**Background**

Inspection, mapping and research crews carry cameras, scanners and instruments to places without a road. They need a folding industrial quadcopter with a 950 mm wheelbase, measured diagonally from motor to motor. It travels in a car and flies several times a day on batteries changed in the field. We expect to build 100 a year. It is a premium tool: reliability comes before price, but special tooling must pay for itself at this volume.

**Goals**

- Carry a 6 kg payload, with full thrust of at least 1.5 times the loaded weight.
- Hover for 55 minutes without payload, drawing about 670 W.
- Fold by hand, without tools, to fit a space of 550 x 550 x 550 mm.
- Weigh under 10 kg ready to fly, without payload, so that one person can carry it.
- Let the crew change the battery without tools while the payload stays on.
- Let the crew stop the motors by radio and at the aircraft.

**Constraints**

- Supply: 44.4 V nominal, to suit the crews' chargers.
- Payload face: four M3 threads on an 80 mm square and two 4 mm dowel holes 80 mm apart, facing down. Payloads are up to 250 mm tall and must clear the ground.
- Payload connection: sealed M12 socket, A-coded, 8 pins, with 12 V and Ethernet.
- It also carries a flight controller, a satellite receiver with compass, a 15 W computer and a data link.
- A fully loaded touchdown at 1 m/s must do no damage.
- Two independent devices must hold the battery. Either one alone must keep it in against a 10 g knock toward its way out.
- It must keep flying in light rain. No protection class is required.

## Design

## What 6 kg and 55 minutes ask of the rotors

I budget 7.6 kg for the aircraft. The pieces add up to about 8.4 kg, so I size the structure for 14.4 kg loaded, or 141 N. Each rotor gives 60 N. Together that is 240 N, 1.7 times the loaded weight.

Four 610 mm propellers sweep 1.17 m². Ideal hover power at 7.6 kg is 74.6^1.5 / √(2 × 1.225 × 1.17) = 381 W. If 57% of the pack's power reaches the air, hover takes 670 W. A 15 Ah pack at 44.4 V holds 666 Wh.

At full speed, 4,620 rpm, a rotor takes 1.5 N m. Loaded hover takes 1.5 × 35/60 = 0.9 N m. The direct-drive motor is rated at 1.3 N m and peaks at 1.7. At 130 rpm/V its back voltage is 4,620/130 = 36 V, so no gearing is needed.

## The choices that set the layout

| Choice | Taken | Alternative, and why it loses |
|---|---|---|
| Propeller | 610 mm | 508 mm needs 610/508 of the power, about 800 W. With motors 672 mm apart, 660 mm leaves 12 mm between discs; 610 leaves 62. |
| Centre frame | Two 2.5 mm plates, 35 mm apart | One 5 mm plate weighs the same but sees 290 MPa at the arm root (below). |
| Arm fold | Downward | Folded upward, 19 N m of thrust would pull against the lock. |
| Battery | Drawer out through the nose | From above, canopy and flight controller are in the way; from below, the payload is. |
| Arm tube | 25 x 23 mm | 20 x 18 mm has half the bending stiffness. |

## Arms that thrust holds shut

The hinge pin lies 152 mm from the centre and 11 mm below the arm's axis. Thrust turns the arm up with 60 N × 323 mm = 19 N m and presses the tongue's flange onto the hinge base. With contact about 25 mm above the pin, the 5 mm pin takes about 780 N in double shear, 20 MPa.

A threaded collar crosses the joint, seats on a 25° cone and takes out the play. Seven turns free it. At the 27 g that I allow below for a hard landing, the 0.77 kg arm, with its mass centred about 0.25 m out, pulls down with 0.77 × 9.81 × 27 × 0.25 = 51 N m, which the collar carries at about 11 MPa and the tongue's 22.7 x 19 mm spigot at 87 MPa at most. Disc springs and fibre washers brake a released arm.

Where the tube leaves its bonded spigot, bending is 60 N × 231 mm / 435 mm³ = 32 MPa. Power and signal wires run over the pin through 14 mm bores. Folding draws 18 mm from a loop in the body.

## Two plates as one beam

An arm brings 60 N × 364 mm = 22 N m to its base screws. Over 37.5 mm between the plates' middles that is 580 N of push and pull. Even if only a strip as wide as the 34 mm base carries it, 18 mm is left beside the 16 mm lightening hole, and a plate sees 580/(18 × 2.5) = 13 MPa on average.

Touchdown sets the plates' material. On sliding feet the two leaning legs (carbon at 60 GPa) give about 450 N/mm together, so the peak is 1 m/s × √(450,000 × 14.4) = 2.5 kN, or 18 g. Feet that grip make it stiffer, and I allow 27 g. The plates then see an estimated 360 MPa at most; 7075-T6 yields at 503. Carbon sheet would be lighter, but it can't take the self-clinching nuts that blind screws need here.

## Ground room for a 250 mm payload

The payload plate hangs on four posts from the lower plate, so no shell carries it. Its underside is 313 mm above the floor. The legs lean 19.5° to a track of 434 mm. On sliding feet each leg bends with 1,270 N × 113 mm = 143 N m at its socket, or 330 MPa in the tube. It is the piece I trust least until a drop test.

## Two locks on a 2.6 kg drawer

The pack slides on the bay's floor, and its front is a tray with a finger recess. A sprung latch drops two hooks into the lower plate. A captive M4 thumb screw in the tail is the second lock. A 10 g knock is 255 N. Alone, the latch sees about 65 MPa in its hooks' necks; alone, the screw's collar presses on the bay's block with 8 MPa.

## Folding blades in a fast rotor

A 32 g blade with its mass centred at 125 mm pulls with 0.032 × 0.125 × 484² = 940 N. Its 4 mm pivot screw is held in hub and top plate, so two sections carry it, at 37 MPa in shear. Bending between them governs: 940 × 6.7 × 5.4/12.1 = 2,800 N mm, or 450 MPa at most, where 12.9 steel yields at about 1,080. The root is 17 x 6 mm; beside its hole the mean stress is 12 MPa. The blades fold to 102° and stop on the hub.

Two 688 bearings, bonded into the motor base, carry each shaft. If the bond fails, a lip above the upper one keeps the rotor in.

## Materials and processes for 100 a year

| Pieces | Material | Process | What it asks of the shape |
|---|---|---|---|
| Hull, battery bay, canopy, lid, tray | PA12 | Powder printed, painted | Walls about 2 mm; no draft |
| Centre plates | 7075-T6 | Laser cut, anodised | Flat, rounded windows |
| Payload plate | 6061-T6 | Laser cut, tapped, reamed | Flat |
| Latch, controller tray | Stainless 304 | Laser cut; latch bent | One thickness each |
| Hinge base, tongue | 7075-T6 | Turned, milled | Round about the arm's axis |
| Collar, motor base | 6061-T6 | Turned, milled | Round; bearing bore and pilot in one chucking |
| Pod, leg socket | 6061-T6 | Milled | Pockets open to a face |
| Hub, hub plate | 7075-T6 | Milled | Flat faces |
| Hinge pin, motor shaft | Stainless 420 | Turned, hardened, ground | Plain seats |
| Blades | PA6-GF30 | Injection moulded | Parting land on both edges; 6 mm at most |
| Feet | EPDM | Moulded | Pushed onto the skids |
| Arm, leg, skid tubes | Carbon fibre | Bought, cut, drilled | Stock diameters |

Only blades and feet get moulds. The aircraft uses 400 blades of each hand a year, and they must repeat in weight and twist. Motors' active parts, bearings, battery, electronic modules and fasteners are bought; the power, speed controller and light boards are made to our own design.

## Wires, assembly and service

The four speed controllers hold their motors to 24 A each, so the pack gives them 96 A at most. A power board between the plates feeds the arms and four fused converters. The flight controller stands above it on soft mounts, and the satellite receiver sits in the nose, far from the battery leads.

Pods and arms are built on the bench. Hull, lower plate, bay and upper plate go together; computer, data link and power board drop in through the upper plate's windows. Then come legs and arms, whose plugs are mated through the power board's window before the flight controller covers it. Canopy, drawer and balanced propellers follow. Six screws lift the canopy for service.

## Check against the brief

The model that follows has none of the four changes asked for below: less mass, a safer stop, stiffer arms, proven blade roots. All four hold up its release.

| Target | Verdict |
|---|---|
| 950 mm wheelbase | Met |
| 6 kg, thrust 1.5 times weight | Met at nominal voltage: 1.7. To be tested with a nearly empty pack, since full speed needs 39 V |
| 55 min at 670 W | **Missed.** At 8.4 kg hover takes about 780 W; 666/780 gives 51 min with the pack flown empty. The aircraft, stiffer arms included, must come down to 7.6 kg, where 666/670 gives 60 min if the guessed 57% holds, which a hover test must show; which pieces can give the mass has to be worked out, and if none can, the buyer must say whether 51 min or less will do |
| Folded in 550 mm cube | Met: about 466 x 375 x 472 mm |
| Under 10 kg | Met: about 8.4 kg |
| Tool-free fold and battery change | Met, and the payload stays on, as the drawer slides out above its plate. The tray is screwed to its pack, so we supply each spare pack with its own tray and latch fitted |
| Stop by radio and at the aircraft | Met by the radio channel. **Missed** at the aircraft: a hand reaches tail button and power switch only between or under turning blades. A stop must be within reach from outside the discs; its place, and its room in the folded cube, have to be worked out |
| 44.4 V supply, payload face and socket | Met |
| Flight controller, satellite receiver, computer, data link | Met: all aboard; computer, its fan and data link take 21 W of a 36 W supply |
| 250 mm payload clears the ground | Met: 313 mm |
| Loaded touchdown at 1 m/s | To be tested: legs first, then the battery bay's floor |
| Each battery lock holds 10 g | To be tested: the metal has margin, the printed tray and block need a pull test |
| Light rain | To be tested |
| Cost | Not costed. Whether the moulds for blades and feet pay for themselves at 100 a year has to be worked out before they are ordered |

These weak spots remain. I accept only the last. The second and third must change, the first belongs to the mass still to be found, and the fourth stays open until a rain test shows what needs covering:

- Aluminium plates cost mass, and so endurance.
- The arms' first bending modes lie near hover speed, so propellers and bells must stay balanced. A chipped blade could shake an arm to breaking, so tube, hinge and frame together must be stiff enough to lift these modes clear of the speeds flown; how, at what mass, and whether the two blade passes a turn then excite them, has to be worked out.
- The rim of the blade's pivot hole needs a fatigue test, and nylon softens when damp. A blade that tears off can hit someone, so damp blades must pass that test above 940 × 1.7/1.5 = 1,065 N, their pull at the motor's peak torque, before the first flight, or get a stronger root.
- The motors have only bearing shields and varnish against water, and the bay's side windows are closed only by the pack behind them. The pods' louvres open onto the speed controllers, which have no coating in the model yet.
- Only friction holds folded blades in transport.

design.py (build123d, millimetres) builds the pieces and their assembly, and ends with product, the parts list, where each made piece names the folder of its shop programs. Its other words: bodies: what moves as one, the first standing still; joins: how the copies of a body hold; joints: a tree, each at 0 in the pose drawn; stops: copies that meet at the end of a range; springs: their two ends; cables: drawn only; order: each copy with the way it comes from, and how far; show: about six seconds of the product at work; carries: the load of its use; yearly: how many are made in a year; spec: the ratings, loads, sizes and flows of such a product; drives: what moves each axis; tools: tool points with their payload; balances: it walks, flies, swims or balances. Part 1 of 4:

FILE: design.py
"""Folding industrial quadcopter, 950 mm wheelbase. The nose points to -y, the arms lie on the diagonals."""

import functools
import math

from build123d import *


# ---- Skeleton
WHEELBASE = 950
ARM_Z = 400  # arm axes over the floor; z = 0 of all pieces of the centre body
ARM_ANGLES = (45, 135, 225, 315)
ROTOR_ANGLES = (92, 88, 90, 93)
ROTOR_HANDS = (1, -1, 1, -1)  # 1 turns anticlockwise from above
HINGE_R = 152  # centre to hinge pin
MOTOR_R = WHEELBASE / 2
TRACK, LEG_LEAN = 434, 19.5
TUBE_D, TUBE_BORE = 25, 23  # stock carbon tube 25 x 23
SKID_D, SKID_BORE, SKID_L = 20, 18, 330  # stock carbon tube 20 x 18

# ---- Holes
CLEAR = {2: 2.4, 2.5: 2.9, 3: 3.4, 4: 4.5}
TAP_DRILL = {2: 1.6, 2.5: 2.05, 3: 2.5, 4: 3.3}
PITCH = {2: 0.4, 2.5: 0.45, 3: 0.5, 4: 0.7, 6: 1}
RUN_OUT, LEAD_IN = 2, 0.4  # drilled beyond a blind thread; chamfer at the mouth of a seat

# ---- Centre frame
PLATE_T, PLATE_GAP = 2.5, 35  # in 7075-T6 the plates bear a loaded touchdown at 1 m/s with 360 MPa at most
DECK = PLATE_GAP / 2  # inner faces of the plates, above and below the arm axes
SEAM = DECK + PLATE_T
LOWER_PLAN = [(46, -123), (52, -116), (72, -108), (108, -72), (95, -44), (95, 44), (108, 72), (72, 108), (52, 116), (46, 134)]
BASE_SCREWS = [(x, y) for x in (-50, -32) for y in (-12, 12)]  # from the hinge pin
RIB, RIB_AT, RIB_PITCH, RIB_HOLES = (30, 7), (77, 17), 22, (14, 17)  # webs between the plates over each leg; holes: size and pitch
RIB_TENON, TENON_PLAY = (12, 5, 2), 0.2  # stands a rib in the lower plate
LEG_SCREWS = [(RIB_AT[0] + i * RIB_PITCH / 2, j * RIB_AT[1]) for i in (-1, 1) for j in (-1, 1)]
POWER_BOARD, POWER_BOARD_CUT, POWER_BOARD_PITCH, BOARD_T, BOARD_POST = 96, 10, 72, 1.6, 10
COMPUTER, COMPUTER_X, COMPUTER_Y, COMPUTER_PITCH = (80, 56, 22), -4, 102, (72, 48)  # off centre, beside the battery leads
LINK, LINK_Y, LINK_PITCH, UNIT_FLANGE, UNIT_PLAY = (64, 46, 16), -98, (56, 38), 4, 6
MOUNT_D, MOUNT_H, MOUNT_WALL, MOUNT_CAP, MOUNT_TAP, MOUNT_POST, STUD = 13, 15, 0.7, (7, 2.5), 4.5, 20, 5
# The steel tray's rim gives the controller inertia: on four mounts of 0.35 N/mm it bounces, sways, rocks and yaws at 15 to 25 Hz; the rotors turn at 43 Hz and more
CONTROLLER, CONTROLLER_PITCH, CONTROLLER_TRAY = (44, 60, 15), (34, 38), (96, 82)
GNSS, GNSS_PITCH, GNSS_TRAY, GNSS_TRAY_PITCH = (38, 38, 12), 30, (92, 46), (82, 36)  # over the data link: its compass is at the far end from the battery leads
RECEIVER, RECEIVER_Y = (42, 24, 10), -62
PORT_AT, PORT_THREAD, PORT_TAIL, PORT_FLANGE, PORT_NUT = (-84, -45), 16, 15, (20, 4), (19, 3)  # payload socket M12 A, in the hull's shoulder
LEAD_LANE = 47  # the two battery leads run one above the other
# Windows: x, y, width, length. The lower plate's first is a notch; power board, computer and data link lift out through the upper plate's first three
LOWER_WINDOWS = [(LEAD_LANE + 5, 128, 26, 26), (0, 0, 58, 62), (COMPUTER_X, COMPUTER_Y, 56, 44), (0, LINK_Y, 42, 34),
                 *((side * x, y, width, length) for side in (-1, 1) for x, y, width, length in ((42, -90, 10, 34), (44, 0, 14, 36), (23, -56, 28, 22), (23, 56, 28, 22)))]
UPPER_WINDOWS = [(0, 0, POWER_BOARD + 4, POWER_BOARD + 4), (COMPUTER_X, COMPUTER_Y, COMPUTER[0] + UNIT_PLAY, COMPUTER[1] + UNIT_PLAY), (0, LINK_Y, LINK[0] + UNIT_PLAY, LINK[1] + UNIT_PLAY), (0, -136.5, 88, 13),
                 *((side * x, y, width, length) for side in (-1, 1) for x, y, width, length in ((73, 0, 26, 18), (59, -105, 14, 26), (60, 105, 13, 26)))]
TRAY_WINDOWS = [(0, 0, 26, 62), (30.5, 0, 19, 60), (-30.5, 0, 19, 60)]
WINDOW_R, CLINCH_NUT = 3.5, (4.2, 1.4, 6.3, 1.5)  # shank and body of a self-clinching nut M3: across, high

# ---- Hull: plans are the +x half, from nose to tail
WALL, SKIN = 2.5, 2  # of the shoulder and the battery bay's flanges; of the sides and the belly
PLAN = [(54, -152), (77, -115), (118, -73), (103, 0), (118, 73), (77, 115), (54, 152)]
SHOULDER_PLAN = [(54, -140), (73, -111), (111, -73), (96, 0), (111, 73), (73, 111), (54, 149)]
PLAN_R = 8
BAND, SHOULDER, BELLY = -1, -30, -80  # heights of the hull's creases; the battery bay parts from it along the shoulder's
BELLY_W, BELLY_NOSE, BELLY_TAIL, BELLY_R, BELLY_EDGE = 108, -131, 143, 4, 3.5
SIDE_WINDOW, PILLAR = [(-88, -68), (-82, -42), (100, -42), (106, -68)], 50  # the pillar in the window's middle
BAY_FLANGE, BAY_FLANGE_Y, BAY_SEAT, BAY_SCREWS = (131, 62), 67, 2, [(x, y) for x in (-60, 60) for y in (-93, -42, 42, 93)]
CORNER_SCREWS = [(x, y) for x in (-61, 61) for y in (-128, 128)]
SIDE_SCREWS = [(x, y) for x in (-102, 102) for y in (-33, 33)]
WAIST_SCREWS = [(-94, 0), (94, 0)]
BOSS_D, BOSS_SEAT, HEAD_ROOM = 10, 3.5, 6.6
WELL_MOUTH = (6, 17)  # arch through which each screw well leaves the sloping wall: width, height
AERIALS, AERIAL_D, AERIAL_L, AERIAL_STUD = [(-88, 43), (88, 43)], 10, 166, 6
AERIAL_PAD = (20, 4.5)  # inside the hull
FAN, FAN_T, FAN_PITCH, FAN_Z, FAN_SEAT = 30, 10, 24, 1, 3  # axial fan 30 x 10 in the tail
GRILLE, HOOD, HOOD_W = (16, 26, 26, 26, 16), [(-1.8, -16), (11, -16), (11, 14), (3, 19), (-1.8, 19)], 44  # slots' lengths; side view of the rain hood, from the tail
BUTTON_AT, BUTTON_D = (-36, 8), 7  # safety button in the tail
SWITCH_AT, SWITCH_D, SWITCH_THREAD, SWITCH_DEPTH = (36, 8), 12, 12, 20  # power switch in the tail
SEAL_X, SEAL_T, SEAL_W, SEAL_SHUT = -22.2, 4, 2.4, 1.7  # foam round each hinge base: place from the pin, thickness, width free and squeezed
SEAL_FRAME, SEAL_FRAME_W = [(-24, -29), (-16.5, -22), (-16.5, SEAM), (-24, SEAM)], 42  # side view of the hull's frame that holds it
CHIN, CHIN_W = [(-23, -29.5), (-8, -20), (-8, -18), (-23, -18)], 34  # side view of the chin under each arm
SOCKET, SOCKET_Y, SOCKET_Z, SOCKET_PITCH, SOCKET_PAD, SOCKET_SEAT = (60, 13, 20), 128, -48, 48, 5, 3.5  # battery socket
PAYLOAD_PLATE, PAYLOAD_T, PAYLOAD_PITCH, PAYLOAD_DOWEL = 92, 5, 80, 4
PAYLOAD_POST, PAYLOAD_FIXING, PAYLOAD_EAR, PAYLOAD_SINK = (7, 62), (116, 58), 13, 9.2  # four posts hang the payload from the lower plate

# ---- Battery drawer: the pack slides on the bay's floor, and the tray is its front
SLIDE_PLAY, BEZEL_T, MOUTH = 0.4, 5, (-128, -118, 1.2)  # the floor's lead-in: from, to, deep
# Inside its 2 mm case and ahead of 11 mm of contacts, the pack has 1.2 l for 666 Wh of cells at 555 Wh/l
BATTERY, BATTERY_LEAD = (103, 252, 55), 3
FLOOR, BATTERY_NOSE = BELLY + SKIN, SOCKET_Y - BATTERY[1]
EAR, EAR_X, EAR_Z, EAR_PITCH = (6, 8, 18), 47, -36, 10  # two ears on the pack's nose take the tray's screws
BATTERY_PAD, BATTERY_PAD_Y = (14, 50, 4), 58  # two foam strips under the lower plate press the pack onto the floor with 40 N
RECESS, RECESS_R, RECESS_DRAFT, RECESS_ROOM = [(35, -92), (29, -14)], 10, 2.5, 76  # finger recess, its +x side; width of the notch for its wall in the bay's floor
POCKET_W, POCKET_Z, TRAY_HEAD = 52, -26, (81, -33)  # for the fingertips, behind the recess's top edge; the block round it: width, underside
# Latch: the fingertips pull its paddle with 7 to 12 N until it lies on the tray, which lifts two hooks out of the lower plate. Side views are from its pivot
LATCH_AT, LATCH_X, LATCH_T, LATCH_SWING, LATCH_PIN = (-134.5, -19.5), 36, 1.5, 12, (3, 10)
PADDLE, HOOK_Y, HOOK_UNDER, HOOK_SLOT = (-7, 6.5, 15.5), 16.4, 2.3, (5, 8)  # paddle: front, lower and upper edge
LATCH_SPRING, SPRING_AT, SPRING_TANG, SPRING_FREE = (4, 0.5, 8), (2, -9), 2.4, 11  # across, wire, active coils: 1.6 N/mm
SPRING_L = BATTERY_NOSE - LATCH_AT[0] - SPRING_AT[0]
# Second lock: a captive thumb screw in the tail draws the pack against a block of the bay
LOCK_Z, LOCK_SEAT, LOCK_BLOCK, LOCK_INSERT = -68, 142, 15, 6
LOCK_L, LOCK_THREAD, LOCK_TURNS, LOCK_KNOB = 20, 7, 9.5, (16, 3.5, 8, 6)  # disc and collar: across, high

# ---- Canopy and lid
GASKET_T, GASKET_SHUT, GASKET_W = 2, 1.3, 3.5
CANOPY_WALL, RIM_TOP = 2, 33
CROWN_PLAN, CROWN_Z, CROWN_TILT = [(43, -128), (63, -101), (96, -64), (90, -3), (96, 60), (63, 98), (43, 124)], 44, 2
TOP_PLAN = [(12, -80), (36, -64), (62, -42), (61, 0), (62, 42), (36, 64), (12, 80)]
LID_Y, LID_Z, LID_TILT = -9, 53.5, 5
LID_HALF, LID_H, LID_RING, LID_RING_H = [(70, -44), (70, 44)], 9.5, (5, 15), 1.5
LID_TIP, LID_R, LID_FLANGE = 88, 4, 15
LID_SCREWS = [(x, y) for x in (-60, 60) for y in (-36, 36)]
SCOOP = [(124, -80), (90, -52), (74, 0), (80, 46), (124, 76)]
SCOOP_X, SCOOP_Z, SCOOP_SLOPE, SCOOP_DRAFT = 104, 34, 14, 9
CANOPY_POST, CANOPY_SEAT = 8, 2.5

# ---- Arm hinge: x runs out along the arm from the pin
PIN_D, PIN_Z, PIN_PLAY = 5, -11, 0.03
PIN_HEAD, PIN_SLOT, PIN_THREAD, PIN_RELIEF, PIN_END = (9, 1.5), (1.5, 1), 4, (3, 1.2), 7
# The pin's head slides in its cheek: two nested disc springs press the tongue between fibre washers with 650 N, which brakes the fold with 1.2 N m
FIBRE_WASHER, HINGE_DISC, HINGE_DISC_H = (8.9, 5.2, 1), (10, 5.2, 0.5), 0.56
BASE_W, BASE_BACK, BASE_BORE, BASE_LIP, BASE_BAR = 34, -56, 14, 1.5, 50  # both lips of the wires' bore are rounded
BASE_CORE, BASE_WINDOWS = (24, -10), (-41, 20, 16)  # bore and its end; lightening holes: place, upright, across
BASE_CHAMFER, BASE_OUT = 5, -10  # top edges are chamfered outside the hull and its seal
NECK_D, NECK_X, CONE_X, CONE_ANGLE, JOINT_X = 33.5, 9, 12, 25, 22  # too steep a cone to wedge; it and the thread are greased
SLOT_W, SLOT_X = 18.2, -6
TONGUE_W, EYE_R, TONGUE_BAR, TONGUE_BORE = 18, 5.8, 39, 14
SHEAVE_D, SHEAVE_WRAP, SHEAVE_OUT = 12, 120, 5  # round groove that leads the folded wires over the eye: across, degrees, run-out
WRAP_D, WRAP_REACH = 9.5, 40  # braided polyamide sleeve round the wires, each way from the pin
PILOT_D, PILOT_END, ORING_X, ORING_GROOVE = 30, 36, 33.5, (27.7, 2.1)
THREAD_D, THREAD_PITCH, THREAD_X, RELIEF_D = 28, 1.5, 39, 25.6  # M28 x 1.5
TUBE_X, SPIGOT_D, SPIGOT_L, SPIGOT_BORE, CORE_X = 52, 22.7, 40, 19, 28  # spigot for tube 25 x 23, bonded
RIVET_X, RIVET_D, RIVET_GRIP = 78, 3.2, 3.1  # from below; it clocks the tube while the glue sets, and backs the glue up
COLLAR_D, COLLAR_X, COLLAR_L, COLLAR_BORE, COLLAR_MOUTH = 42, 12.5, 44, 30.1, 29
COLLAR_THREAD, COLLAR_NOSE, COLLAR_TURNS = (38, 51), (7, 3.5), 7  # seven turns free the joint, two more leave the thread
FLUTES, FLUTE_D, FLUTE_DEPTH, FLUTE_RIM, COLLAR_BAND = 24, 8, 0.6, 5, (40.6, 6)  # the band behind the nose is turned below the flutes
FOLD, GRIP, GRIP_X = 92, (TUBE_BORE + 0.6, 8, 10), -74  # slit rubber bush that grips the cables in the tube: free size, bore and length; its place from the motor

# ---- Pod: x runs out along the arm from the motor's axis
POD_MOUTH, POD_TUBE_END, SLEEVE_D, POD_W, SPLIT = -92, -50, 36, 35, 0.3
SEAT_Z, SEAT_D, SEAT_T, NECK_BLEND, FLARE_Z = 21, 69, 5, 25, 2
TRUMPET_X, TRUMPET_R, TRUMPET_ANGLE, TRUMPET_END = -52, 30, 60, 42
GROOVES, GROOVE_R, GROOVE_DEPTH = (-75, -67), 2, 1
CLAMP_SCREWS, CLAMP_SEAT = [(x, y) for x in (-85, -58) for y in (-14.8, 14.8)], 6
POD_FRONT, BAY_X, BAY_W, CEILING, WAY_W = 20, -42, 30, 11.5, 14
SHAFT_ROOM, SHAFT_FLOOR, PILOT_DEPTH, LEAD_R, LEAD_D, LEAD_BORE, LEAD_GRIP = 14, 13.2, 4.1, 26, 10, 7.5, 0.5
PHASE_D = 3  # 16 AWG in silicone; three need 6.5, and the squeezed grommet leaves 6.8
KEY_X, KEY_D, KEY_L = -84, 3, 10  # spring pin that clocks the pod on its tube
COVER_REAR_SCREWS, COVER_NOSE_SCREWS = [(-46, -11.5), (-46, 11.5)], [(24.5, -12.5), (24.5, 12.5)]
COVER_WALL, COVER_DEPTH, COVER_R, NOSE_W, NOSE_DEPTH = 2, 17.5, 9, 37, 24
PANEL, PANEL_AT, LOUVRES = (27, 10, 5.5), (1.5, -3.2), (22, 1.4, 3)  # side blisters; louvres: length, height, pitch
LENS, LENS_Z, LENS_X = (10, 22, 2), 0, 32.6
LIGHT_BOARD, LIGHT_X, LIGHT_Z = (16, 28), 28.6, 1.5
ESC, ESC_X, ESC_SCREWS = (61, 28), -11, [(-21, -11), (-21, 11), (16.5, -10.5), (16.5, 10.5)]  # a pair of screws at each end of the bridge
RELIEFS, RELIEF_DEPTH = [(-32.5, 15, 24), (-24, 14, 14)], 2.5  # over the board's small parts: place, length, width
PAD, PAD_T = (1, 22, 27), 0.5  # behind the transistors

# ---- Motor: z from the pod's seat
BEARING, BEARING_BOND, WAVE = (8, 16, 5), 0.02, (15.6, 12.8, 0.2, 0.9)  # 688, bonded; the wave washer between the pair preloads it with 20 N
SPIGOT, FLANGE_T, FLANGE_D = (20, 4), 4.5, 70.5
STACK_Z, STACK_H, STATOR_D, STATOR_BORE, STATOR_STEP, SLOTS = 7.5, 8, 62, 38, 41, 24
LIP_D, LIP_T, SPACER_OUT, SPACER_IN = 14, 1, (15.9, 13.5), (10.4, 8.1)
MOTOR_PCD, MOTOR_VENTS, MOTOR_CORES = 30, 12, (28, 6)
RING_D, RING_BORE, RING_Z, RING_H, POLES, MAGNET = 71.5, 67, 6, 12, 28, (2, 5.6, 9)
BELL_D, BELL_UNDER, BELL_RIM, BELL_DISC, BELL_BOSS = 72, 16, 20.5, (55, 21.5), (26, 22)
BELL_RECESS, BELL_VENTS = (26, 63, 18.8), (6, 29.8, 3, 36)  # vents: count, radius, width, degrees
PUTTY_GROOVE = (18, 3, 1)  # inside the bell, for balancing putty: radius, width, depth
SHAFT_HEAD, SHAFT_PRESS, RETAINER, NUT_WAY = (11, 1.5), 0.03, (10.4, 1.5), 7
STACK_TOP = STACK_Z + STACK_H
BEARING_TOP = STACK_TOP - LIP_T
SPACER_L = BEARING_TOP + SPIGOT[1] - 2 * BEARING[2]

# ---- Propeller: z from the bell's boss
PROP_D, PIVOT_R, PIVOT_D, PIVOT_L, PIVOT_PLAY = 610, 24, 4, 15, 0.02  # the bolt's plain shank lies in reamed holes of both hub and plate, and takes 930 N in double shear
HUB_W, HUB_H, HUB_BLOCK, HUB_SCREW_R, HUB_HOLE = 17, 14.2, 27, 9, 7
HUB_SLOT, NUT_POCKET = (6.5, 1.5), (9, 2)  # in the plate, round the hub screws; under the hub
ROOT_T, ROOT_L = 6, 11  # the root's flat sides reach past the corners of the hub's block, which stop the fold
WASHER, DISC, DISC_H = (12, 4.3, 1), (12, 4.2, 0.4), 0.6  # two disc springs, each 0.8 high when free, press a blade between its washers with 140 N
ROOT_Z = HUB_H - WASHER[2] - ROOT_T / 2
HUB_T = HUB_H - ROOT_T - 2 * WASHER[2] - 2 * DISC_H
HUB_PLATE_T = NUT_POCKET[1] + PIVOT_L - HUB_H
# radius, leading edge, trailing edge, pitch angle, thickness, height of the pitch axis
BLADE = [(PIVOT_R + ROOT_L, HUB_W / 2, -HUB_W / 2, 0, ROOT_T, 0), (39, 9, -9.2, 1, 6, 0), (43, 10.2, -12, 4, 6, 0.3), (50, 12, -20, 13, 5.7, 0.9),
         (59, 13, -28, 19.5, 5, 1.2), (71, 13.5, -28.5, 20, 4.4, 1.1), (89, 14, -27.5, 19, 3.9, 0.6),
         (117, 14, -25.5, 17.5, 3.6, 0.3), (155, 12.5, -23, 15, 3.1, 0), (200, 10, -20.5, 12.5, 2.6, 0), (245, 6.5, -18.5, 10.5, 2.1, 0), (280, 2.5, -17.5, 9.5, 1.7, 0), (PROP_D / 2, -2.5, -17.5, 9, 1.4, 0)]
BLADE_EDGE = 0.8  # land at both edges, which takes the parting line
BLADE_FAIRING = 30  # length of the neck, over which the root's full section fairs into the aerofoil
TRIM_PAD, TRIM_R, TRIM_Z = (30, 8), 135, -1.2  # under each blade; sanding it off takes 20 g mm away
PAIR_MATCH, UNBALANCE = 10, 1.3  # g mm: between the blades of a pair, as sorted; left in a bell and in a propeller, together grade G 6.3 at full speed

# ---- Landing gear: z runs up the leg
LEG_X = TRACK / 2
FOOT_D, FOOT_L, FOOT_END, FOOT_ENDS, FOOT_GROOVES, FOOT_GRIP = 32, 46, 5, (23, 26), (13, 27), 0.5
LEG_L = (ARM_Z - SEAM - FOOT_D / 2) / math.cos(math.radians(LEG_LEAN))  # skid's axis to the lower plate
SOCKET_D, SOCKET_L, SOCKET_HEAD, SOCKET_HEAD_T, SOCKET_FLOOR = 32, 48, (-27, 5, 44), 10, 10
LUG_X, LUG_W, LUG_H, LUG_SCREW_X, SLIT, SLIT_SAW, SLIT_TOP = -26, 14, 12, -20.5, 1.5, (50, -35), -36
TEE_SKID_D, TEE_L, TEE_LEG_D, TEE_H, TEE_SEAT, TEE_GAP = 26, 80, 31, 36, 12, 0.3
TEE_WEB, TEE_SCREWS, TEE_BOSS = (33, 3.5), [(-19, 20), (19, 20)], (9.5, 6)
TEE_BOLT_Z, TEE_BOLT_X, TEE_BOLT_BOSS, TEE_BOND = 25, 14.5, (12, 17.5), 0.1  # the leg is bonded into the tee and bolted through
LEG_PIN, LEG_PIN_Z = (4, SOCKET_D), -22  # spring pin that clocks the leg in its socket
LEG_TUBE_L = round(LEG_L - TEE_SEAT - SOCKET_FLOOR)
ARM_TUBE_L = MOTOR_R + POD_TUBE_END - HINGE_R - TUBE_X

DOWN, UP = (Align.CENTER, Align.CENTER, Align.MAX), (Align.CENTER, Align.CENTER, Align.MIN)


def grid(pitch_x, pitch_y, y=0, x=0):
    """Four places on a rectangle."""
    return [(x + i * pitch_x / 2, y + j * pitch_y / 2) for i in (-1, 1) for j in (-1, 1)]


def polar(radius, angle):
    return radius * math.cos(math.radians(angle)), radius * math.sin(math.radians(angle))


def on_arm(angle, x, y):
    """A place beside an arm, x from the centre, in the body's plan."""
    (a, b), (c, d) = polar(x, angle), polar(y, angle + 90)
    return a + c, b + d


def mirrored(half):
    return [*half, *((-x, y) for x, y in reversed(half))]


def outline(corners, radius=0, inset=0, plane=Plane.XY):
    """A face through anticlockwise corners, set in from them and rounded."""
    points = [Vector(*c) for c in corners]
    inward = [(b - a).normalized().rotate(Axis.Z, 90) for a, b in zip(points, points[1:] + points[:1])]
    points = [p + (m + n) * (inset / (1 + m.dot(n))) for p, m, n in zip(points, inward[-1:] + inward, inward)]
    face = Face(Wire.make_polygon(points))
    return plane * (face.fillet_2d(radius, face.vertices()) if radius else face)


def lathe_face(points, axis=Axis.Z):
    """Half the section of a round piece, from (diameter, place along the axis)."""
    return Face(Wire.make_polygon([(d / 2, 0, s) if axis == Axis.Z else (s, d / 2, 0) for d, s in points]))


def level(z):
    return Plane.XY.offset(z)


# ================================================================ Shells
def belly_plan(z, inset=0):
    t = (z - SHOULDER) / (BELLY - SHOULDER)
    nose, tail = (a + t * (b - a) for a, b in ((SHOULDER_PLAN[0][1], BELLY_NOSE), (SHOULDER_PLAN[-1][1], BELLY_TAIL)))
    return outline(mirrored([(BELLY_W / 2, nose), (BELLY_W / 2, tail)]), BELLY_R - inset, inset, level(z))


def belly_skin():
    with BuildPart() as skin:
        loft([belly_plan(BELLY), belly_plan(SHOULDER)])
        fillet(skin.faces().sort_by(Axis.Z)[0].edges(), BELLY_EDGE)
    return skin.part


def belly_room():
    with BuildPart() as room:
        loft([belly_plan(FLOOR, SKIN), belly_plan(SHOULDER + WALL + 1, SKIN)])
        fillet(room.faces().sort_by(Axis.Z)[0].edges(), BELLY_EDGE - SKIN)
    return room.part


def hull_skin():
    with BuildPart() as skin:
        loft([outline(mirrored(plan), PLAN_R, 0, level(z)) for plan, z in ((SHOULDER_PLAN, SHOULDER), (PLAN, BAND), (PLAN, SEAM))], ruled=True)
    return skin.part


def bezel_room(depth, top):
    """All that lies within a depth of the nose's sloping face, up to a height."""
    face = [(BELLY_NOSE + 0.5, BELLY - 3), (SHOULDER_PLAN[0][1], SHOULDER), (PLAN[0][1], top)]
    side = [(y + depth, z) for y, z in face] + [(PLAN[0][1] - 10, top), (PLAN[0][1] - 10, BELLY - 3)]
    return Solid.extrude(outline(side, plane=Plane.YZ.offset(-BELLY_W)), (2 * BELLY_W, 0, 0))


def leg_plane(turn):
    """Top of a leg socket in the body: z up the leg, x outward."""
    x = LEG_X - LEG_L * math.sin(math.radians(LEG_LEAN))
    return Plane(Rot(0, 0, turn) * Pos(x, 0, -SEAM) * Rot(0, -LEG_LEAN, 0))


ARM_ROOTS = [Rot(0, 0, a) * Pos(HINGE_R, 0) for a in ARM_ANGLES]


def make_hull():
    tail, bosses = PLAN[-1][1], CORNER_SCREWS + SIDE_SCREWS
    with BuildPart() as hull:
        add(hull_skin())
        for turn in (0, 180):  # fairings over the leg sockets
            with Locations(leg_plane(turn).offset(-7)):
                Cone(SOCKET_D / 2 + 2.5, SOCKET_D / 2 - 1, 20, align=UP)
        loft([outline(mirrored(plan), PLAN_R - SKIN, SKIN, level(z)) for plan, z in ((SHOULDER_PLAN, SHOULDER + WALL), (PLAN, BAND + 1), (PLAN, SEAM + 1))], ruled=True, mode=Mode.SUBTRACT)
        add([belly_room(), bezel_room(BEZEL_T, BAND)], mode=Mode.SUBTRACT)
        # Bosses that carry the hull from the upper plate; pads for the aerials
        with BuildPart(mode=Mode.PRIVATE) as pillars:
            with Locations(*((x, y, SHOULDER) for x, y in bosses)):
                Cylinder(BOSS_D / 2, DECK - SHOULDER, align=UP)
            with Locations(*((x, y, SHOULDER) for x, y in AERIALS)):
                Cylinder(AERIAL_PAD[0] / 2, AERIAL_PAD[1], align=UP)
            add(hull_skin(), mode=Mode.INTERSECT)
        add(pillars.part)
        with Locations(*((x, y, DECK) for x, y in bosses)):
            Cylinder(CLEAR[3] / 2, BOSS_SEAT, align=DOWN, mode=Mode.SUBTRACT)
            with Locations((0, 0, -BOSS_SEAT)):
                Cylinder(HEAD_ROOM / 2, DECK - SHOULDER, align=DOWN, mode=Mode.SUBTRACT)
        # The wells' mouths, square to the flank, reach up to where the wall in front of them is 1 thick or more
        for x, y in bosses:
            flank = next(Vector(*b) - Vector(*a) for a, b in zip(SHOULDER_PLAN, SHOULDER_PLAN[1:]) if a[1] < y < b[1])
            with BuildSketch(Plane((x, y, SHOULDER), x_dir=(0, 0, 1), z_dir=(math.copysign(flank.Y, x), -flank.X, 0))):
                SlotOverall(2 * WELL_MOUTH[1], WELL_MOUTH[0])
            extrude(amount=BOSS_D, mode=Mode.SUBTRACT)
        # At each arm a frame and a chin, the notch for the hinge base and the groove for its seal
        for side_view, width in ((SEAL_FRAME, SEAL_FRAME_W), (CHIN, CHIN_W)):
            extrude([root * outline(side_view, plane=Plane.XZ) for root in ARM_ROOTS], width / 2, both=True)
        with Locations(*ARM_ROOTS):
            with Locations((SEAL_X, 0, -DECK - 0.5)):
                Box(4 * SEAL_T, BASE_W + 1, 2 * SEAM, align=UP, mode=Mode.SUBTRACT)
            with Locations((SEAL_X, 0, -DECK - SEAL_SHUT)):
                Box(SEAL_T, BASE_W + 2 * SEAL_SHUT, 3 * SEAM, align=(Align.MIN, Align.CENTER, Align.MIN), mode=Mode.SUBTRACT)
        # Openings for the leg sockets
        with BuildPart(mode=Mode.PRIVATE) as openings:
            for turn in (0, 180):
                extrude(leg_plane(turn).offset(-SOCKET_L / 2) * socket_head(0.4), SOCKET_L)
            split(bisect_by=level(-SEAM + 0.3), keep=Keep.BOTTOM)
        add(openings.part, mode=Mode.SUBTRACT)
        # Rain hood, open below; fan seat with its grille and bosses for inserts; holes for button and switch
        hood = [(tail + y, z) for y, z in HOOD]
        extrude(outline(hood, plane=Plane.YZ), HOOD_W / 2, both=True)
        extrude(outline([(y, z - 2 * SKIN * (z < 0)) for y, z in hood], 0, SKIN, Plane.YZ), HOOD_W / 2 - SKIN, both=True, mode=Mode.SUBTRACT)
        with Locations((0, tail, FAN_Z)):
            Box(FAN + 4, 8, FAN + 3, align=(Align.CENTER, Align.MAX, Align.CENTER))
            with Locations((0, -FAN_SEAT, 0)):
                Box(FAN + 0.6, 8, FAN + 0.6, align=(Align.CENTER, Align.MAX, Align.CENTER), mode=Mode.SUBTRACT)
        with Locations(Plane.XZ.offset(FAN_SEAT - tail)), Locations(*grid(FAN_PITCH, FAN_PITCH, FAN_Z)):
            Cylinder(3.5, 6.5, align=DOWN)
            Cylinder(1.75, 5, align=DOWN, mode=Mode.SUBTRACT)
        with BuildSketch(Plane.XZ.offset(-tail - 0.5)):
            for k, length in enumerate(GRILLE):
                with Locations((0, FAN_Z + 4 * (k - 2))):
                    SlotOverall(length, 2.4)
            for place, d in ((BUTTON_AT, BUTTON_D), (SWITCH_AT, SWITCH_D)):
                with Locations(place):
                    Circle(d / 2 + 0.25)
        extrude(amount=FAN_SEAT + 1, mode=Mode.SUBTRACT)
        # Holes for the aerials; bosses through which the battery bay hangs from the lower plate
        with Locations(*((x, y, SHOULDER) for x, y in AERIALS)):
            Cylinder(AERIAL_STUD / 2 + 0.25, AERIAL_PAD[1], align=UP, mode=Mode.SUBTRACT)
        with Locations(*((x, y, SHOULDER) for x, y in BAY_SCREWS)):
            Cylinder(BOSS_D / 2 - 1, -SEAM - SHOULDER, align=UP)
            Cylinder(CLEAR[3] / 2, -SEAM - SHOULDER, align=UP, mode=Mode.SUBTRACT)
        # Holes for the payload's posts and its socket
        with BuildSketch(level(SHOULDER)):
            with GridLocations(*PAYLOAD_FIXING, 2, 2):
                Circle(PAYLOAD_POST[0] / 2 + 1)
            with Locations(PORT_AT):
                Circle(PORT_THREAD / 2 + 0.15)
        extrude(amount=WALL, mode=Mode.SUBTRACT)
    return hull.part


def make_arm_seal():
    half, deep = BASE_W / 2 + SEAL_SHUT, SEAM + DECK + SEAL_SHUT
    with BuildPart() as seal:
        with BuildSketch():
            Rectangle(2 * half, deep, align=(Align.CENTER, Align.MAX))
            Rectangle(2 * (half - SEAL_W), deep - SEAL_W, align=(Align.CENTER, Align.MAX), mode=Mode.SUBTRACT)
        extrude(amount=SEAL_T)
    return seal.part


def make_battery_bay():
    with BuildPart() as bay:
        add(belly_skin())
        with BuildSketch(level(SHOULDER)):  # flanges under the hull
            with GridLocations(0, 2 * BAY_FLANGE_Y, 1, 2):
                RectangleRounded(*BAY_FLANGE, 5)
            with Locations(*BAY_SCREWS):
                Circle(CLEAR[3] / 2, mode=Mode.SUBTRACT)
        extrude(amount=-WALL)
        with Locations(*((x, y, SHOULDER - BAY_SEAT) for x, y in BAY_SCREWS)):
            Cylinder(HEAD_ROOM / 2, WALL, align=DOWN, mode=Mode.SUBTRACT)
        add(belly_room(), mode=Mode.SUBTRACT)
        # Side windows, mouth
        for end, y in ((SIDE_WINDOW[:2], -PILLAR / 2), (SIDE_WINDOW[2:], PILLAR / 2)):
            extrude(outline([*((y, z) for _, z in end), *end[::-1]], 3, plane=Plane.YZ), BELLY_W / 2 + 1, both=True, mode=Mode.SUBTRACT)
        add(bezel_room(BEZEL_T, BAND), mode=Mode.SUBTRACT)
        with Locations((0, BATTERY_NOSE + SLIDE_PLAY, BELLY)):
            Box(RECESS_ROOM, 20, WALL, align=(Align.CENTER, Align.MAX, Align.MIN), mode=Mode.SUBTRACT)
        flare = [(MOUTH[0], FLOOR - MOUTH[2]), (MOUTH[1], FLOOR), (MOUTH[0], FLOOR + 1)]
        extrude(outline(flare, plane=Plane.YZ), BELLY_W / 2 - BELLY_EDGE - 1, both=True, mode=Mode.SUBTRACT)
        # Pads for the battery socket
        with Locations(*(Pos(side * SOCKET_PITCH / 2, SOCKET_Y + SOCKET[1], SOCKET_Z) * Rot(-90, 0, 0) for side in (-1, 1))):
            Cylinder(BOSS_D / 2 + 1, SOCKET_PAD, align=UP)
            Cylinder(CLEAR[3] / 2, 20, align=UP, mode=Mode.SUBTRACT)
            with Locations((0, 0, SOCKET_SEAT)):
                Cylinder(HEAD_ROOM / 2, 20, align=UP, mode=Mode.SUBTRACT)
        # Block that the pack is drawn against: room for the lock screw's thread, its insert and its collar
        with BuildPart(mode=Mode.PRIVATE) as block:
            with Locations((0, SOCKET_Y, BELLY)):
                Box(LOCK_BLOCK, 20, LOCK_Z + LOCK_BLOCK / 2 - BELLY, align=(Align.CENTER, Align.MIN, Align.MIN))
            add(belly_skin(), mode=Mode.INTERSECT)
        add(block.part)
        with Locations(Pos(0, LOCK_SEAT, LOCK_Z) * Rot(-90, 0, 0)):
            Cylinder(CLEAR[4] / 2, LOCK_L, align=DOWN, mode=Mode.SUBTRACT)
            Cylinder(2.5, LOCK_INSERT, align=DOWN, mode=Mode.SUBTRACT)
            Cylinder(LOCK_KNOB[2] / 2 + 0.5, LOCK_L, align=UP, mode=Mode.SUBTRACT)
    return bay.part


def make_battery_pad():
    with BuildPart() as pad:
        with BuildSketch():
            RectangleRounded(*BATTERY_PAD[:2], 5)
        extrude(amount=BATTERY_PAD[2])
    return pad.part


BEND_Y, SPRING_Y, SPRING_Z = PADDLE[0] + 2 * LATCH_T, *SPRING_AT
CHEEK = [(BEND_Y, PADDLE[2]), (BEND_Y, PADDLE[1]), (BEND_Y + 0.5, PADDLE[1] - 1), (BEND_Y + 0.5, -2), (-1.5, SPRING_Z - 3), (SPRING_Y, SPRING_Z - 3),  # eye and tail
         *((SPRING_Y + y * SPRING_TANG, SPRING_Z + z * SPRING_TANG / 2) for y, z in ((0, -1), (1, -1), (1, 1), (0, 1))), (SPRING_Y, SPRING_Z + 4), (4.5, -2), (4.5, HOOK_UNDER),
         (HOOK_Y, HOOK_UNDER), (HOOK_Y, -0.5), (HOOK_Y + 1.2, -0.5), (HOOK_Y + 7.6, 4), (HOOK_Y + 7.6, 6), (HOOK_Y + 3.6, HOOK_UNDER + 7), (5, HOOK_UNDER + 7), (0, PADDLE[2])]  # hook, with a ramp of 35 degrees
BATTERY_SCREWS = [(side * EAR_X, BATTERY_NOSE - EAR[1] / 2, EAR_Z + k * EAR_PITCH / 2) for side in (-1, 1) for k in (-1, 1)]


def paddle_plan(play=0):
    """The latch's paddle and its two bends, from above."""
    half, align = LATCH_X + LATCH_T / 2, (Align.CENTER, Align.MIN)
    with BuildSketch() as plan:
        for inset, mode in ((-play, Mode.ADD), (LATCH_T + play, Mode.SUBTRACT)):
            with Locations((0, PADDLE[0] + inset)):
                RectangleRounded(2 * (half - inset), 20, 2 * LATCH_T - inset, align=align, mode=mode)
        with Locations((0, BEND_Y)):
            Rectangle(4 * half, 30, align=align, mode=Mode.SUBTRACT)
    return plan.sketch


def make_latch():
    with BuildPart() as latch:
        extrude(level(PADDLE[1]) * paddle_plan(), PADDLE[2] - PADDLE[1])
        extrude([outline(CHEEK, plane=Plane.YZ.offset(side * LATCH_X)) for side in (-1, 1)], LATCH_T / 2, both=True)
        Cylinder(LATCH_PIN[0] / 2 + 0.1, 3 * LATCH_X, rotation=(0, 90, 0), mode=Mode.SUBTRACT)
    return latch.part


def make_latch_spring():
    return sleeve(LATCH_SPRING[0], LATCH_SPRING[0] - 2 * LATCH_SPRING[1], SPRING_L)


def make_battery_tray():
    (foot, low), (top, high), (head_w, head_z) = *RECESS, TRAY_HEAD
    corners, nose, floor = [(foot, low), (top, high), (-top, high), (-foot, low)], PLAN[0][1], BATTERY_NOSE - SKIN
    pivot, roof, back = Pos(0, *LATCH_AT), PADDLE[2] + 0.5, BATTERY_NOSE - LATCH_AT[0]
    swung = [(PADDLE[0] / math.cos(math.radians(LATCH_SWING)) - z * math.tan(math.radians(LATCH_SWING)), z) for z in (roof, PADDLE[1] - 3)]
    with BuildPart() as skin:
        add([hull_skin(), belly_skin()])
    with BuildPart() as tray:
        # Wall of the finger recess, head for the latch, ribs for the pack's ears
        extrude(outline(corners, RECESS_R + SKIN, -SKIN, Plane.XZ.offset(-BATTERY_NOSE)), BATTERY_NOSE - nose, dir=(0, -1, 0))
        with Locations((0, BATTERY_NOSE, head_z)):
            Box(head_w, BATTERY_NOSE - nose, BAND - SLIDE_PLAY - head_z, align=(Align.CENTER, Align.MAX, Align.MIN))
        with Locations(*((side * (EAR_X + WALL / 2), BATTERY_NOSE, EAR_Z) for side in (-1, 1))):
            Box(WALL, BATTERY_NOSE - nose, EAR[2] + 2, align=(Align.CENTER, Align.MAX, Align.CENTER))
        with Locations(*BATTERY_SCREWS):
            Cylinder(CLEAR[3] / 2, 3 * WALL, rotation=(0, 90, 0), mode=Mode.SUBTRACT)
        # Face, and the recess in it, which deepens toward its top edge
        add(bezel_room(BEZEL_T - SLIDE_PLAY, BAND - SLIDE_PLAY))
        add(skin.part, mode=Mode.INTERSECT)
        loft([outline(corners, RECESS_R, inset, Plane.XZ.offset(-y)) for inset, y in ((RECESS_DRAFT, floor), (-1, nose - 1))], mode=Mode.SUBTRACT)
        # Finger pocket; room for the paddle, whose front wall is its stop; slot through which the latch goes in
        pocket = [*swung, (0, POCKET_Z - LATCH_AT[1]), (back - SKIN, POCKET_Z - LATCH_AT[1]), (back - SKIN, roof)]
        extrude(pivot * outline(pocket, plane=Plane.YZ), POCKET_W / 2, both=True, mode=Mode.SUBTRACT)
        room = [*swung, *((PADDLE[0] + LATCH_T + SLIDE_PLAY, z) for _, z in swung[::-1])]
        extrude(pivot * outline(room, plane=Plane.YZ), LATCH_X + LATCH_T / 2 + SLIDE_PLAY, both=True, mode=Mode.SUBTRACT)
        extrude(pivot * (level(swung[1][1]) * paddle_plan(SLIDE_PLAY)), roof, mode=Mode.SUBTRACT)
        # Slots for the cheeks, with a sill that the hooks rest on; holes for pins and springs
        slot = [(BEND_Y - 1, 2 * roof), (BEND_Y - 1, -3), (-2, SPRING_Z - 6), (6, SPRING_Z - 6), (6, HOOK_UNDER), (back, HOOK_UNDER), (back, 2 * roof)]
        extrude([pivot * outline(slot, plane=Plane.YZ.offset(side * LATCH_X)) for side in (-1, 1)], LATCH_T / 2 + SLIDE_PLAY, both=True, mode=Mode.SUBTRACT)
        for side in (-1, 1):
            with Locations(pivot * Pos(side * head_w / 2, 0) * Rot(0, side * 90, 0)):
                Cylinder(LATCH_PIN[0] / 2, LATCH_PIN[1], align=DOWN, mode=Mode.SUBTRACT)
            with Locations(pivot * Pos(side * LATCH_X, back, SPRING_Z) * Rot(-90, 0, 0)):
                Cylinder(LATCH_SPRING[0] / 2 + 0.6, SPRING_L + 1, align=DOWN, mode=Mode.SUBTRACT)
    return tray.part


LID_PLANE = Plane(Pos(0, LID_Y, LID_Z) * Rot(LID_TILT, 0, 0))
LID_CORNERS = [(0, -LID_TIP), *LID_HALF, (0, LID_TIP), *((-x, y) for x, y in reversed(LID_HALF))]


def canopy_body(wall):
    """The canopy's outside, or with a wall the room in it."""
    rim = [outline(mirrored(PLAN), PLAN_R - wall, inset + wall, level(z)) for inset, z in ((0, SEAM + GASKET_SHUT - wall), (1, RIM_TOP - wall * 0.8))]
    crown = outline(mirrored(CROWN_PLAN), 24, wall / 2, Plane(Pos(0, 0, CROWN_Z - wall) * Rot(CROWN_TILT, 0, 0)))
    top = outline(mirrored(TOP_PLAN), 24, 0, LID_PLANE.offset(-wall))
    with BuildPart() as body:
        loft(rim)
        loft([rim[1], crown, top])
        for side in (1, -1):  # scoops over the waist
            floor = Plane(Pos(side * SCOOP_X, 0, SCOOP_Z - wall) * Rot(0, side * SCOOP_SLOPE, 0))
            sections = []
            for rise, spread in ((0, wall / 2), (3 * SCOOP_DRAFT, 3 * SCOOP_DRAFT + wall / 2)):
                edge = Edge.make_spline([Vector(side * (x - SCOOP_X - spread), y * (1 + spread / 150)) for x, y in SCOOP])
                out = [edge @ 1, edge @ 1 + Vector(side * 60, 0), edge @ 0 + Vector(side * 60, 0), edge @ 0]
                sections.append(floor.offset(rise) * Face(Wire([edge, *Wire.make_polygon(out, close=False).edges()])))
            with BuildPart(mode=Mode.PRIVATE) as scoop:
                loft(sections)
                split(bisect_by=level(RIM_TOP + 0.4 - wall), keep=Keep.TOP)
            add(scoop.part, mode=Mode.SUBTRACT)
    return body.part


def make_canopy():
    seat, outside = SEAM + CANOPY_POST, canopy_body(0)
    screws = [(x, y, seat) for x, y in CORNER_SCREWS + WAIST_SCREWS]
    with BuildPart() as canopy:
        add(outside)
        add(canopy_body(CANOPY_WALL), mode=Mode.SUBTRACT)
        # Screw wells
        with BuildPart(mode=Mode.PRIVATE) as wells:
            with Locations(*screws):
                Cylinder(BOSS_D / 2, 20, align=UP)
            add(canopy_body(CANOPY_WALL / 2), mode=Mode.INTERSECT)
        add(wells.part)
        with Locations(*screws):
            Cylinder(CLEAR[3] / 2, CANOPY_SEAT, align=UP, mode=Mode.SUBTRACT)
            with Locations((0, 0, CANOPY_SEAT)):
                Cylinder(HEAD_ROOM / 2, 20, align=UP, mode=Mode.SUBTRACT)
        # Seat for the lid, open under it
        extrude(outline(LID_CORNERS, LID_R, 1.5, LID_PLANE), -3)
        extrude(outline(LID_CORNERS, LID_R, LID_FLANGE, LID_PLANE), 6, both=True, mode=Mode.SUBTRACT)
        with Locations(*(LID_PLANE * Pos(x, y) for x, y in LID_SCREWS)):
            Cylinder(CLEAR[3] / 2, 3, align=DOWN, mode=Mode.SUBTRACT)
            with Locations((0, 0, -3)):
                Cylinder(3, 4, align=DOWN, mode=Mode.SUBTRACT)
    return canopy.part


def make_lid():
    with BuildPart() as lid:
        extrude(outline(LID_CORNERS, LID_R), LID_H)
        chamfer(lid.faces().sort_by(Axis.Z)[-1].edges(), 1.2)
        # Raised rim
        extrude(outline(LID_CORNERS, 2, LID_RING[0], level(LID_H)), LID_RING_H)
        extrude(outline(LID_CORNERS, 2, LID_RING[1], level(LID_H)), LID_RING_H, mode=Mode.SUBTRACT)
        extrude(outline(LID_CORNERS, 2, CANOPY_WALL), LID_H - CANOPY_WALL, mode=Mode.SUBTRACT)
        # Bosses for heat-set inserts
        with Locations(*LID_SCREWS):
            Cylinder(BOSS_D / 2, LID_H - 1, align=UP)
            Cylinder(2, 6, align=UP, mode=Mode.SUBTRACT)
    return lid.part


def make_gasket():
    with BuildPart() as gasket:
        extrude(outline(mirrored(PLAN), PLAN_R, 0.2), GASKET_T)
        extrude(outline(mirrored(PLAN), PLAN_R - GASKET_W, 0.2 + GASKET_W), GASKET_T, mode=Mode.SUBTRACT)
    return gasket.part


# ================================================================ Frame
BASE_HOLES = [on_arm(a, HINGE_R + x, y) for a in ARM_ANGLES for x, y in BASE_SCREWS]
LEG_HOLES = [(side * x, side * y) for side in (1, -1) for x, y in LEG_SCREWS]
POWER_HOLES, UNIT_HOLES = grid(POWER_BOARD_PITCH, POWER_BOARD_PITCH), grid(*COMPUTER_PITCH, COMPUTER_Y, COMPUTER_X) + grid(*LINK_PITCH, LINK_Y)
BASE_LIGHTENING = [on_arm(a, HINGE_R + BASE_WINDOWS[0], 0) for a in ARM_ANGLES]
RIBS, GNSS_TRAY_HOLES, PAYLOAD_POSTS = grid(2 * RIB_AT[0], 2 * RIB_AT[1]), grid(*GNSS_TRAY_PITCH, LINK_Y), grid(*PAYLOAD_FIXING)
PAYLOAD_SCREWS, PAYLOAD_DOWELS = grid(PAYLOAD_PITCH, PAYLOAD_PITCH), [(-PAYLOAD_PITCH / 2, 0), (PAYLOAD_PITCH / 2, 0)]


def flat_plate(shape, holes, windows, nuts=()):
    with BuildPart() as plate:
        extrude(shape, PLATE_T)
        with BuildSketch():
            with Locations(*holes):
                Circle(CLEAR[3] / 2)
            if nuts:
                with Locations(*nuts):
                    Circle(CLINCH_NUT[0] / 2)
            for x, y, width, length in windows:
                with Locations((x, y)):
                    RectangleRounded(width, length, WINDOW_R)
        extrude(amount=PLATE_T, mode=Mode.SUBTRACT)
    return plate.part

def make_lower_plate():
    ways = [(x, y + 3, 8, 14) for x, y in AERIALS]
    with BuildSketch() as shape:
        add(outline(mirrored(LOWER_PLAN), 5))
        with Locations(*PAYLOAD_POSTS):
            Circle(CLEAR[4] / 2, mode=Mode.SUBTRACT)
        with Locations(*RIBS):
            SlotOverall(RIB_TENON[0] + TENON_PLAY, RIB_TENON[1] + TENON_PLAY, mode=Mode.SUBTRACT)
        with Locations(*BASE_LIGHTENING):
            Circle(BASE_WINDOWS[2] / 2, mode=Mode.SUBTRACT)
        with Locations(PORT_AT):  # round-ended notch for the payload socket
            SlotCenterPoint((-PORT_THREAD, 0), (0, 0), PORT_THREAD + 2, mode=Mode.SUBTRACT)
        with Locations(*((side * LATCH_X, LATCH_AT[0] + HOOK_Y - SLIDE_PLAY) for side in (-1, 1))):  # for the latch's hooks
            RectangleRounded(*HOOK_SLOT, 0.8, align=(Align.CENTER, Align.MIN), mode=Mode.SUBTRACT)
    return flat_plate(shape.sketch, BASE_HOLES + LEG_HOLES + POWER_HOLES, LOWER_WINDOWS + ways, BAY_SCREWS + UNIT_HOLES)


def make_upper_plate():
    with BuildSketch() as shape:
        add(outline(mirrored(PLAN), PLAN_R - SKIN, SKIN + 0.5))
        with Locations(*ARM_ROOTS), Locations((SEAL_FRAME[0][0] - 0.5, 0)):  # room for the hull's frames, and tabs that fill the seals over the hinge bases
            Rectangle(10, SEAL_FRAME_W + 1, align=(Align.MIN, Align.CENTER), mode=Mode.SUBTRACT)
            Rectangle(SEAL_FRAME[1][0] - SEAL_FRAME[0][0], BASE_W, align=(Align.MIN, Align.CENTER))
        with Locations(*BASE_LIGHTENING):
            Circle(BASE_WINDOWS[2] / 2, mode=Mode.SUBTRACT)
    return flat_plate(shape.sketch, BASE_HOLES + LEG_HOLES + CORNER_SCREWS + SIDE_SCREWS + WAIST_SCREWS, UPPER_WINDOWS, GNSS_TRAY_HOLES)


def make_controller_tray():
    with BuildSketch() as shape:
        RectangleRounded(*CONTROLLER_TRAY, 5)
    return flat_plate(shape.sketch, POWER_HOLES + grid(*CONTROLLER_PITCH), TRAY_WINDOWS)


def make_receiver_tray():
    with BuildSketch() as shape:
        RectangleRounded(*GNSS_TRAY, 5)
    return flat_plate(shape.sketch, grid(*GNSS_TRAY_PITCH) + grid(GNSS_PITCH, GNSS_PITCH), [(0, 0, 20, 32)])


def make_leg_rib():
    with BuildPart() as rib:
        Box(*RIB, PLATE_GAP)
        with BuildSketch(Plane.XZ):
            with GridLocations(0, RIB_HOLES[1], 1, 2):
                Circle(RIB_HOLES[0] / 2)
        extrude(amount=RIB[1], both=True, mode=Mode.SUBTRACT)
        with GridLocations(RIB_PITCH, 0, 2, 1):
            Cylinder(CLEAR[3] / 2, PLATE_GAP, mode=Mode.SUBTRACT)
        with BuildSketch(level(-DECK)):
            SlotOverall(*RIB_TENON[:2])
        extrude(amount=-RIB_TENON[2])
    return rib.part


def make_payload_plate():
    with BuildPart() as plate:
        with BuildSketch():
            RectangleRounded(PAYLOAD_PLATE, PAYLOAD_PLATE, 6)
            with GridLocations(0, PAYLOAD_FIXING[1], 1, 2):
                SlotCenterToCenter(PAYLOAD_FIXING[0], PAYLOAD_EAR)
            fillet(vertices().filter_by(lambda v: abs(abs(v.X) - PAYLOAD_PLATE / 2) < 0.01 and abs(v.Y) < PAYLOAD_FIXING[1] / 2 + PAYLOAD_EAR / 2 + 0.01), 3)
            RectangleRounded(PAYLOAD_PITCH - 12, PAYLOAD_PITCH - 4, 8, mode=Mode.SUBTRACT)
            with Locations(*PAYLOAD_SCREWS):  # payload face: 4 x M3 on an 80 square, and two reamed holes for its dowels
                Circle(1.5, mode=Mode.SUBTRACT)
            with Locations(*PAYLOAD_DOWELS):
                Circle(PAYLOAD_DOWEL / 2, mode=Mode.SUBTRACT)
        extrude(amount=-PAYLOAD_T)
        with Locations(*(Pos(x, y, -PAYLOAD_T) * Rot(180, 0, 0) for x, y in PAYLOAD_POSTS)):
            CounterSinkHole(CLEAR[4] / 2, PAYLOAD_SINK / 2, PAYLOAD_T, 90)
    return plate.part


# ================================================================ Arm hinge
BASE_TAP = 7
CONE_SLOPE = 2 * math.tan(math.radians(CONE_ANGLE))
BASE_TURNED = [(PILOT_D - 1, JOINT_X), (PILOT_D, JOINT_X - 0.5), (PILOT_D, CONE_X + (NECK_D - PILOT_D) / CONE_SLOPE), (NECK_D, CONE_X), (NECK_D, NECK_X), (BASE_BAR, NECK_X - (BASE_BAR - NECK_D) / 2)]
TONGUE_TURNED = [(SPIGOT_D - 1, TUBE_X + SPIGOT_L), (SPIGOT_D, TUBE_X + SPIGOT_L - 1), (SPIGOT_D, TUBE_X), (RELIEF_D, TUBE_X), (THREAD_D, TUBE_X - 1.2), (THREAD_D, THREAD_X), (RELIEF_D, THREAD_X), (RELIEF_D, PILOT_END),
                 (PILOT_D - 1, PILOT_END), (PILOT_D, PILOT_END - 0.5), (PILOT_D, CONE_X - 1), (TONGUE_BAR, CONE_X - 1 - (TONGUE_BAR - PILOT_D) / 2)]
PIN_STEP, WASHER_SEAT = (BASE_W - TONGUE_W) / 2 - FIBRE_WASHER[2], (BASE_W + TONGUE_W) / 2 + FIBRE_WASHER[2]  # from the cheek that takes the pin's head
COLLAR_END = COLLAR_X + COLLAR_L
BAND_X = COLLAR_END - COLLAR_NOSE[0] - COLLAR_BAND[1]
COLLAR_OUTSIDE = [(COLLAR_D - 1.6, COLLAR_X), (COLLAR_D, COLLAR_X + 0.8), (COLLAR_D, BAND_X - (COLLAR_D - COLLAR_BAND[0]) / 2), (COLLAR_BAND[0], BAND_X), (COLLAR_BAND[0], COLLAR_END - COLLAR_NOSE[0]),
                  (COLLAR_D - 2 * COLLAR_NOSE[1], COLLAR_END)]
COLLAR_INSIDE = [(NECK_D - CONE_SLOPE * (COLLAR_X - CONE_X), COLLAR_X), (COLLAR_BORE, CONE_X + (NECK_D - COLLAR_BORE) / CONE_SLOPE), (COLLAR_BORE, COLLAR_THREAD[0]), (THREAD_D, COLLAR_THREAD[0]),
                 (THREAD_D, COLLAR_THREAD[1]), (COLLAR_MOUTH, COLLAR_THREAD[1]), (COLLAR_MOUTH, COLLAR_END)]


def u_section(width, plane):
    """Round over the arm's axis, open below."""
    with BuildSketch(plane) as section:
        Circle(width / 2)
        Rectangle(width, BASE_BAR / 2 + 2, align=(Align.CENTER, Align.MAX))
    return section.sketch


def make_hinge_base():
    with BuildPart() as base:
        revolve(lathe_face([(BASE_BORE, JOINT_X), *BASE_TURNED, (BASE_BAR, BASE_BACK), (BASE_CORE[0], BASE_BACK), BASE_CORE, (BASE_BORE, BASE_CORE[1])], Axis.X), Axis.X)
        Box(4 * BASE_BAR, BASE_W, PLATE_GAP, mode=Mode.INTERSECT)
        # Chamfers outside the hull, which run out in the cutter's cone
        for side in (1, -1):
            tip, reach = (BASE_OUT, side * (BASE_W / 2 + 1), DECK - BASE_CHAMFER - 1), BASE_CHAMFER + 2
            with Locations(tip):
                Cone(0, reach, reach, align=UP, mode=Mode.SUBTRACT)
            extrude(outline([(0, 0), (reach, reach), (-reach, reach)], plane=Plane(tip, (0, 1, 0), (1, 0, 0))), JOINT_X - BASE_OUT, mode=Mode.SUBTRACT)
        extrude(u_section(SLOT_W, Plane.YZ.offset(SLOT_X)), JOINT_X - SLOT_X, mode=Mode.SUBTRACT)
        fillet(base.edges().filter_by(GeomType.CIRCLE).filter_by(lambda e: abs(e.radius - BASE_BORE / 2) < 0.01), BASE_LIP)
        with Locations(Pos(0, -BASE_W / 2, PIN_Z) * Rot(90, 0, 0)):
            CounterSinkHole(PIN_HEAD[0] / 2, PIN_HEAD[0] / 2 + LEAD_IN, WASHER_SEAT, 90)
            Cylinder(PIN_D / 2, BASE_W, align=DOWN, mode=Mode.SUBTRACT)
        with Locations((BASE_WINDOWS[0], 0)):
            Cylinder(BASE_WINDOWS[1] / 2, PLATE_GAP, mode=Mode.SUBTRACT)
            Cylinder(BASE_WINDOWS[2] / 2, BASE_W, rotation=(90, 0, 0), mode=Mode.SUBTRACT)
        for face in (level(DECK), Plane((0, 0, -DECK), (1, 0, 0), (0, 0, -1))):
            with Locations(face), Locations(*BASE_SCREWS):
                Cylinder(1.5, BASE_TAP, align=DOWN, mode=Mode.SUBTRACT)
                Cylinder(TAP_DRILL[3] / 2, BASE_TAP + RUN_OUT, align=DOWN, mode=Mode.SUBTRACT)
    return base.part


EYE_BACK = polar(EYE_R, 160)
TONGUE_SIDE = [(2.5, TONGUE_W / 2 + 3), (EYE_BACK[0], PIN_Z + EYE_BACK[1]), (0, PIN_Z - EYE_R), (JOINT_X, PIN_Z - EYE_R)]
SHEAVE_R = -PIN_Z - (TONGUE_BORE - SHEAVE_D) / 2 + 0.1  # from the pin to the middle of the groove, which starts just inside the bore


def make_hinge_tongue():
    end, (groove_d, groove_w) = TUBE_X + SPIGOT_L, ORING_GROOVE
    with BuildPart() as tongue:
        revolve(lathe_face([(SPIGOT_BORE, end), *TONGUE_TURNED, (TONGUE_BAR, -EYE_R), (TONGUE_BORE, -EYE_R), (TONGUE_BORE, CORE_X), (SPIGOT_BORE, CORE_X)], Axis.X), Axis.X)
        revolve(lathe_face([(d, ORING_X + s * groove_w / 2) for d, s in ((groove_d, -1), (groove_d, 1), (TONGUE_BAR, 1), (TONGUE_BAR, -1))], Axis.X), Axis.X, mode=Mode.SUBTRACT)
        # Flats and round back that swing in the base's slot
        with BuildSketch(Plane.YZ.offset(JOINT_X)):
            Circle(TONGUE_BAR)
            add(u_section(TONGUE_W, Plane.XY), mode=Mode.SUBTRACT)
        extrude(amount=-JOINT_X - EYE_R, mode=Mode.SUBTRACT)
        # Eye
        top, back, bottom, front = TONGUE_SIDE
        with BuildSketch(Plane.XZ):
            with BuildLine():
                Polyline(bottom, front, (JOINT_X, -TONGUE_BAR), (-2 * EYE_R, -TONGUE_BAR), (-2 * EYE_R, top[1]), top, back)
                RadiusArc(back, bottom, -EYE_R)
            make_face()
        extrude(amount=TONGUE_W / 2, both=True, mode=Mode.SUBTRACT)
        # Groove for the wires, from the bore round the eye
        with BuildLine(Plane.XZ) as lane:
            arc = CenterArc((0, PIN_Z), SHEAVE_R, 90, SHEAVE_WRAP)
            PolarLine(arc @ 1, SHEAVE_OUT, SHEAVE_WRAP + 180)
        with BuildSketch(Plane.YZ), Locations((0, PIN_Z + SHEAVE_R)):
            Circle(SHEAVE_D / 2)
        sweep(path=lane.line, mode=Mode.SUBTRACT)
        with Locations(Pos(0, -TONGUE_W / 2, PIN_Z) * Rot(90, 0, 0)):
            CounterSinkHole(PIN_D / 2, PIN_D / 2 + LEAD_IN, TONGUE_W, 90)
        with Locations((RIVET_X, 0)):
            Cylinder(RIVET_D / 2 + 0.05, SPIGOT_D, align=DOWN, mode=Mode.SUBTRACT)
    return tongue.part


PIN_TIP, PIN_SHANK = BASE_W + PIN_END, BASE_W + 0.7


def make_hinge_pin():
    d, head_d, head_h, (relief_d, relief_w) = PIN_D - PIN_PLAY, PIN_HEAD[0] - PIN_PLAY, PIN_HEAD[1], PIN_RELIEF
    with BuildPart() as pin:
        revolve(lathe_face([(0, -head_h), (head_d - 0.6, -head_h), (head_d, -head_h + 0.3), (head_d, PIN_STEP), (d, PIN_STEP), (d, PIN_SHANK), (relief_d, PIN_SHANK), (relief_d, PIN_SHANK + relief_w),
                            (PIN_THREAD, PIN_SHANK + relief_w), (PIN_THREAD, PIN_TIP - 0.4), (PIN_THREAD - 0.8, PIN_TIP), (0, PIN_TIP)]), Axis.Z)
        with Locations((0, 0, -head_h)):  # for a screwdriver, which holds the pin while its nut is set
            Box(head_d, *PIN_SLOT, align=UP, mode=Mode.SUBTRACT)
    return pin.part


FLUTE_R = COLLAR_D / 2 + FLUTE_D / 2 - FLUTE_DEPTH


def make_collar():
    with BuildPart() as collar:
        revolve(lathe_face(COLLAR_OUTSIDE + COLLAR_INSIDE[::-1], Axis.X), Axis.X)
        with BuildSketch(Plane.YZ.offset(COLLAR_X + FLUTE_RIM)):
            with PolarLocations(FLUTE_R, FLUTES):
                Circle(FLUTE_D / 2)
        extrude(amount=COLLAR_L, mode=Mode.SUBTRACT)
    return collar.part


# ================================================================ Pod
MOTOR_SCREWS, MOTOR_SCREW_SEAT = [polar(MOTOR_PCD / 2, a) for a in (45, 135, 225, 315)], 15
